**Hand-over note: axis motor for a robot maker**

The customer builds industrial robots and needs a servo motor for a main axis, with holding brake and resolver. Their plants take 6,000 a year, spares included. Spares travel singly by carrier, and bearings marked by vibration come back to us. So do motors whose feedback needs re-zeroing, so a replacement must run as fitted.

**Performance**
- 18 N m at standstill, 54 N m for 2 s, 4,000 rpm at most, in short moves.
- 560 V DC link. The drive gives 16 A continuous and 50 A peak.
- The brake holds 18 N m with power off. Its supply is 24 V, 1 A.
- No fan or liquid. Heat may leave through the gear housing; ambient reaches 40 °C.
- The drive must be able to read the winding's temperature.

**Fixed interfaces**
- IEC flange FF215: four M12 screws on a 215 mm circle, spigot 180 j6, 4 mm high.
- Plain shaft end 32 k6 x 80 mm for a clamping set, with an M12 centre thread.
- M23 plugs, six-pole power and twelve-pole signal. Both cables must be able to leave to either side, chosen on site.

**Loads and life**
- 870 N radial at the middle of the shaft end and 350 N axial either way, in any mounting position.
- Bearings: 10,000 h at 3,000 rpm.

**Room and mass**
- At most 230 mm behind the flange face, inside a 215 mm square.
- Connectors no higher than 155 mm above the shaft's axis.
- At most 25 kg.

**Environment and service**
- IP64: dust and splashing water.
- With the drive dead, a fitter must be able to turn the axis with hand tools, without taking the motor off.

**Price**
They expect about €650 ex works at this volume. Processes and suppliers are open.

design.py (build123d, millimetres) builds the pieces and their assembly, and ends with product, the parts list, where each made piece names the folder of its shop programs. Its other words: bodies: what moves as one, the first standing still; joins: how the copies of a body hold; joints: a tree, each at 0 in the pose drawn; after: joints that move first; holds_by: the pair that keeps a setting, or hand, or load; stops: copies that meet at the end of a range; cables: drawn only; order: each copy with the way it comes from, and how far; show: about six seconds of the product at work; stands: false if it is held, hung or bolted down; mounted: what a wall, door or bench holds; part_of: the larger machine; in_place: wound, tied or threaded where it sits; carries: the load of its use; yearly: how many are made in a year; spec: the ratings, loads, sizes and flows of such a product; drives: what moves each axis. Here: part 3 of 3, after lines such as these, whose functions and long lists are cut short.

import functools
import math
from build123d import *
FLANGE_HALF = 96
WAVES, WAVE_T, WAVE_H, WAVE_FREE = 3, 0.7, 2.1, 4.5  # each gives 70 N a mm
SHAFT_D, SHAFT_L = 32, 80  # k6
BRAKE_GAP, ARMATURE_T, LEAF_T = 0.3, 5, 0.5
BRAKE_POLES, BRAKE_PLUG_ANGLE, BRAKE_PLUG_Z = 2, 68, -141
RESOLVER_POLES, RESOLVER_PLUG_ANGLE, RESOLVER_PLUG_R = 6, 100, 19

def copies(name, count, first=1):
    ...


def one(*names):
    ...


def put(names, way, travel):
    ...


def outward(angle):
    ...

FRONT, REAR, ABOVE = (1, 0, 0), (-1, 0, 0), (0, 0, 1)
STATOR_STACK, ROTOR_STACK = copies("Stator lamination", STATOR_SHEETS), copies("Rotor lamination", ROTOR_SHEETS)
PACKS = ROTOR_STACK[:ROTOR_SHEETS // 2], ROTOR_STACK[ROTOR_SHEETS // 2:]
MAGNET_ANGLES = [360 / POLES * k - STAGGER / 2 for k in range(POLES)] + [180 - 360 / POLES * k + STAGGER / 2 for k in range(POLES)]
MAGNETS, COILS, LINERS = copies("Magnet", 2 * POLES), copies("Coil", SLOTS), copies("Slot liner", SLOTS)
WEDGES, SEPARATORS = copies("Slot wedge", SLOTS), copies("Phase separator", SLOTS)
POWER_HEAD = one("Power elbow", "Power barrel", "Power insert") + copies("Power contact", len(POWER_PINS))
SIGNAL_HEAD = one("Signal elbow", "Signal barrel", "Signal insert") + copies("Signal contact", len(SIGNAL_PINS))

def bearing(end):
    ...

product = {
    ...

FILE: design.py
    "order": [
        {"group": "stator", "steps": [
            {"put": STATOR_STACK[:1]},
            *[put(name, REAR, 5) for name in STATOR_STACK[1:]],
            put(copies("Locating sleeve", 2), REAR, 70),
            put(LINERS, REAR, 60),
            put("Winding cap-1", FRONT, 10),
            put("Winding cap-2", REAR, 10),
            {"put": COILS, "in_place": "wound"},
            put(SEPARATORS, REAR, 90),
            put(WEDGES, REAR, 80),
            put("Temperature sensor-1", REAR, 15),
            put("Lead guard-1", REAR, 15),  # the coils' ends are laid in its combs, and all is impregnated
            put("Winding plug-1", REAR, 20),
        ]},
        *[{"group": name, "steps": [{"put": pack[:1]}, *[put(sheet, way, 5) for sheet in pack[1:]]]} for name, pack, way in zip(("front pack", "rear pack"), PACKS, (REAR, FRONT))],
        {"group": "rotor", "steps": [
            {"put": ["Shaft-1"]},
            put("Rotor key-1", ABOVE, 20),
            put("Balancing plate-1", REAR, 170),
            put("@front pack", REAR, 170),
            put("@rear pack", REAR, 145),
            put("Balancing plate-2", REAR, 115),
            *[put(name, outward(angle), 15) for name, angle in zip(MAGNETS, MAGNET_ANGLES)],
            {"put": ["Bandage-1"], "in_place": "wound"},  # the rotor is then balanced to G2.5 in two planes, with its own key, brake hub and spacer slipped on
        ]},
        {"group": "rear end", "steps": [
            {"put": ["Rear shield-1"]},
            put("Grommet-1", REAR, 40),
            put("Rear seat O-ring-1", FRONT, 70),
            *[put(name, FRONT, 85) for name in copies("Wave spring washer", WAVES)],
            put(bearing("Rear"), FRONT, 80),
            put(one("Brake body", "Brake outer pole", "Brake coil", "Brake magnet", "Brake socket"), FRONT, 65),
            put(copies("Brake screw", 4), REAR, 65),
            put(copies("Receptacle O-ring", 2), ABOVE, 25),
            # Each receptacle comes in one piece with its leads, and its elbow is turned aside for the screws; here the elbow goes on after them
            put(one("Power base", "Power lining"), ABOVE, 25),
            put(one("Signal base", "Signal lining"), ABOVE, 25),
            put(copies("Receptacle screw", 8), ABOVE, 35),
            put(POWER_HEAD, ABOVE, 20),
            put(SIGNAL_HEAD, ABOVE, 20),
            {"put": ["Brake plug-1"], "path": [[10 * v for v in outward(BRAKE_PLUG_ANGLE)], [75, 0, 0]]},
            put("Earth lug-1", FRONT, 75),
            put("Earth washer-1", FRONT, 75),
            put("Earth screw-1", FRONT, 85),
            put("Winding socket-1", FRONT, 75),  # the phase and sensor leads' contacts are clicked into it first
            put(copies("Socket screw", 2), FRONT, 85),
        ]},
        {"put": ["Front shield-1"]},
        put("Front seat O-ring-1", FRONT, 30),
        put(bearing("Front"), FRONT, 40),
        put("Shim ring-1", FRONT, 25),
        put("Bore circlip-1", FRONT, 25),
        put("@rotor", REAR, 130),
        put("@stator", REAR, 185),  # on two guide rods through the free tie holes, against the magnets' pull
        # With the stack clamped and the shaft pushed forward, the shim is picked from two depths: stack to armature, and the rear shield's joint face to the poles
        put("Brake shim-1", REAR, 105),
        {"put": ["Parallel key-1"], "path": [[0, 0, 12], [-100, 0, 0]]},
        put(one("Brake hub", "Brake leaf spring", "Brake armature"), REAR, 105),
        put("Hub spacer-1", REAR, 85),
        put("@rear end", REAR, 115),  # on the same rods; a tube through the resolver's bore presses the bearing's inner ring home
        *[{"put": [name], "path": [[-3, 0, 0], [40 * v for v in outward(90 * k)]]} for k, name in enumerate(copies("Tie washer", 4))],
        put(copies("Tie screw", 4), REAR, 190),
        put("Resolver spacer-1", REAR, 40),
        put(one("Resolver stator", "Resolver rotor", "Resolver socket") + copies("Resolver winding", 2), REAR, 35),
        put("Tab washer-1", REAR, 20),
        put("Lock nut-1", REAR, 20),  # then the brake is switched, and its stroke is read through the gauge hole
        {"put": ["Resolver plug-1"], "path": [[10 * v for v in outward(RESOLVER_PLUG_ANGLE)], [-20, 0, 0]]},
        put(copies("Resolver cleat", 3), REAR, 20),
        put(copies("Cleat screw", 3), REAR, 30),  # tightened once the resolver's stator is turned to read zero, with direct current in the winding
        put("Cover gasket-1", REAR, 10),
        put("Rear cover-1", REAR, 15),
        put(copies("Cover screw", 4), REAR, 30),
        put("Sealing ring-1", REAR, 10),
        put("Access plug-1", REAR, 20),
        *[put(name, outward(a), 5) for name, a in zip(copies("Warning label", 3) + one("Test sticker", "Rating plate", "Stack label"), (180, 90, 0, 90, 90, 180))],
    ],
    "show": [
        {"move": {"power swivel": -90, "signal swivel": -110}, "seconds": 1},
        {"move": {"brake": BRAKE_GAP}, "seconds": 0.3},
        {"move": {"shaft": 1080}, "seconds": 2.2},
        {"move": {"shaft": 0}, "seconds": 1.7},
        {"move": {"brake": 0}, "seconds": 0.3},
        {"move": {"power swivel": 0, "signal swivel": 0}, "seconds": 1},
    ],
    "carries": [{"on": ["Shaft-1"], "newtons": 870}],
    "spec": {
        "grams": 22500,
        "volts": 560,
        "ip": 64,
        "size": [289, 192, 233],
        "mates": [["Front shield-1", "PCD 215"], ["Shaft-1", "M12"]],
        "loads": [{"on": "Shaft-1", "newtons": 870, "way": [0, 0, -1], "at": [SHAFT_L / 2, 0, FLANGE_HALF]}, {"on": "Shaft-1", "newtons": 350, "way": REAR, "at": [SHAFT_L, 0, FLANGE_HALF]}, {"joint": "shaft", "newton_metres": 54}],
    },
}
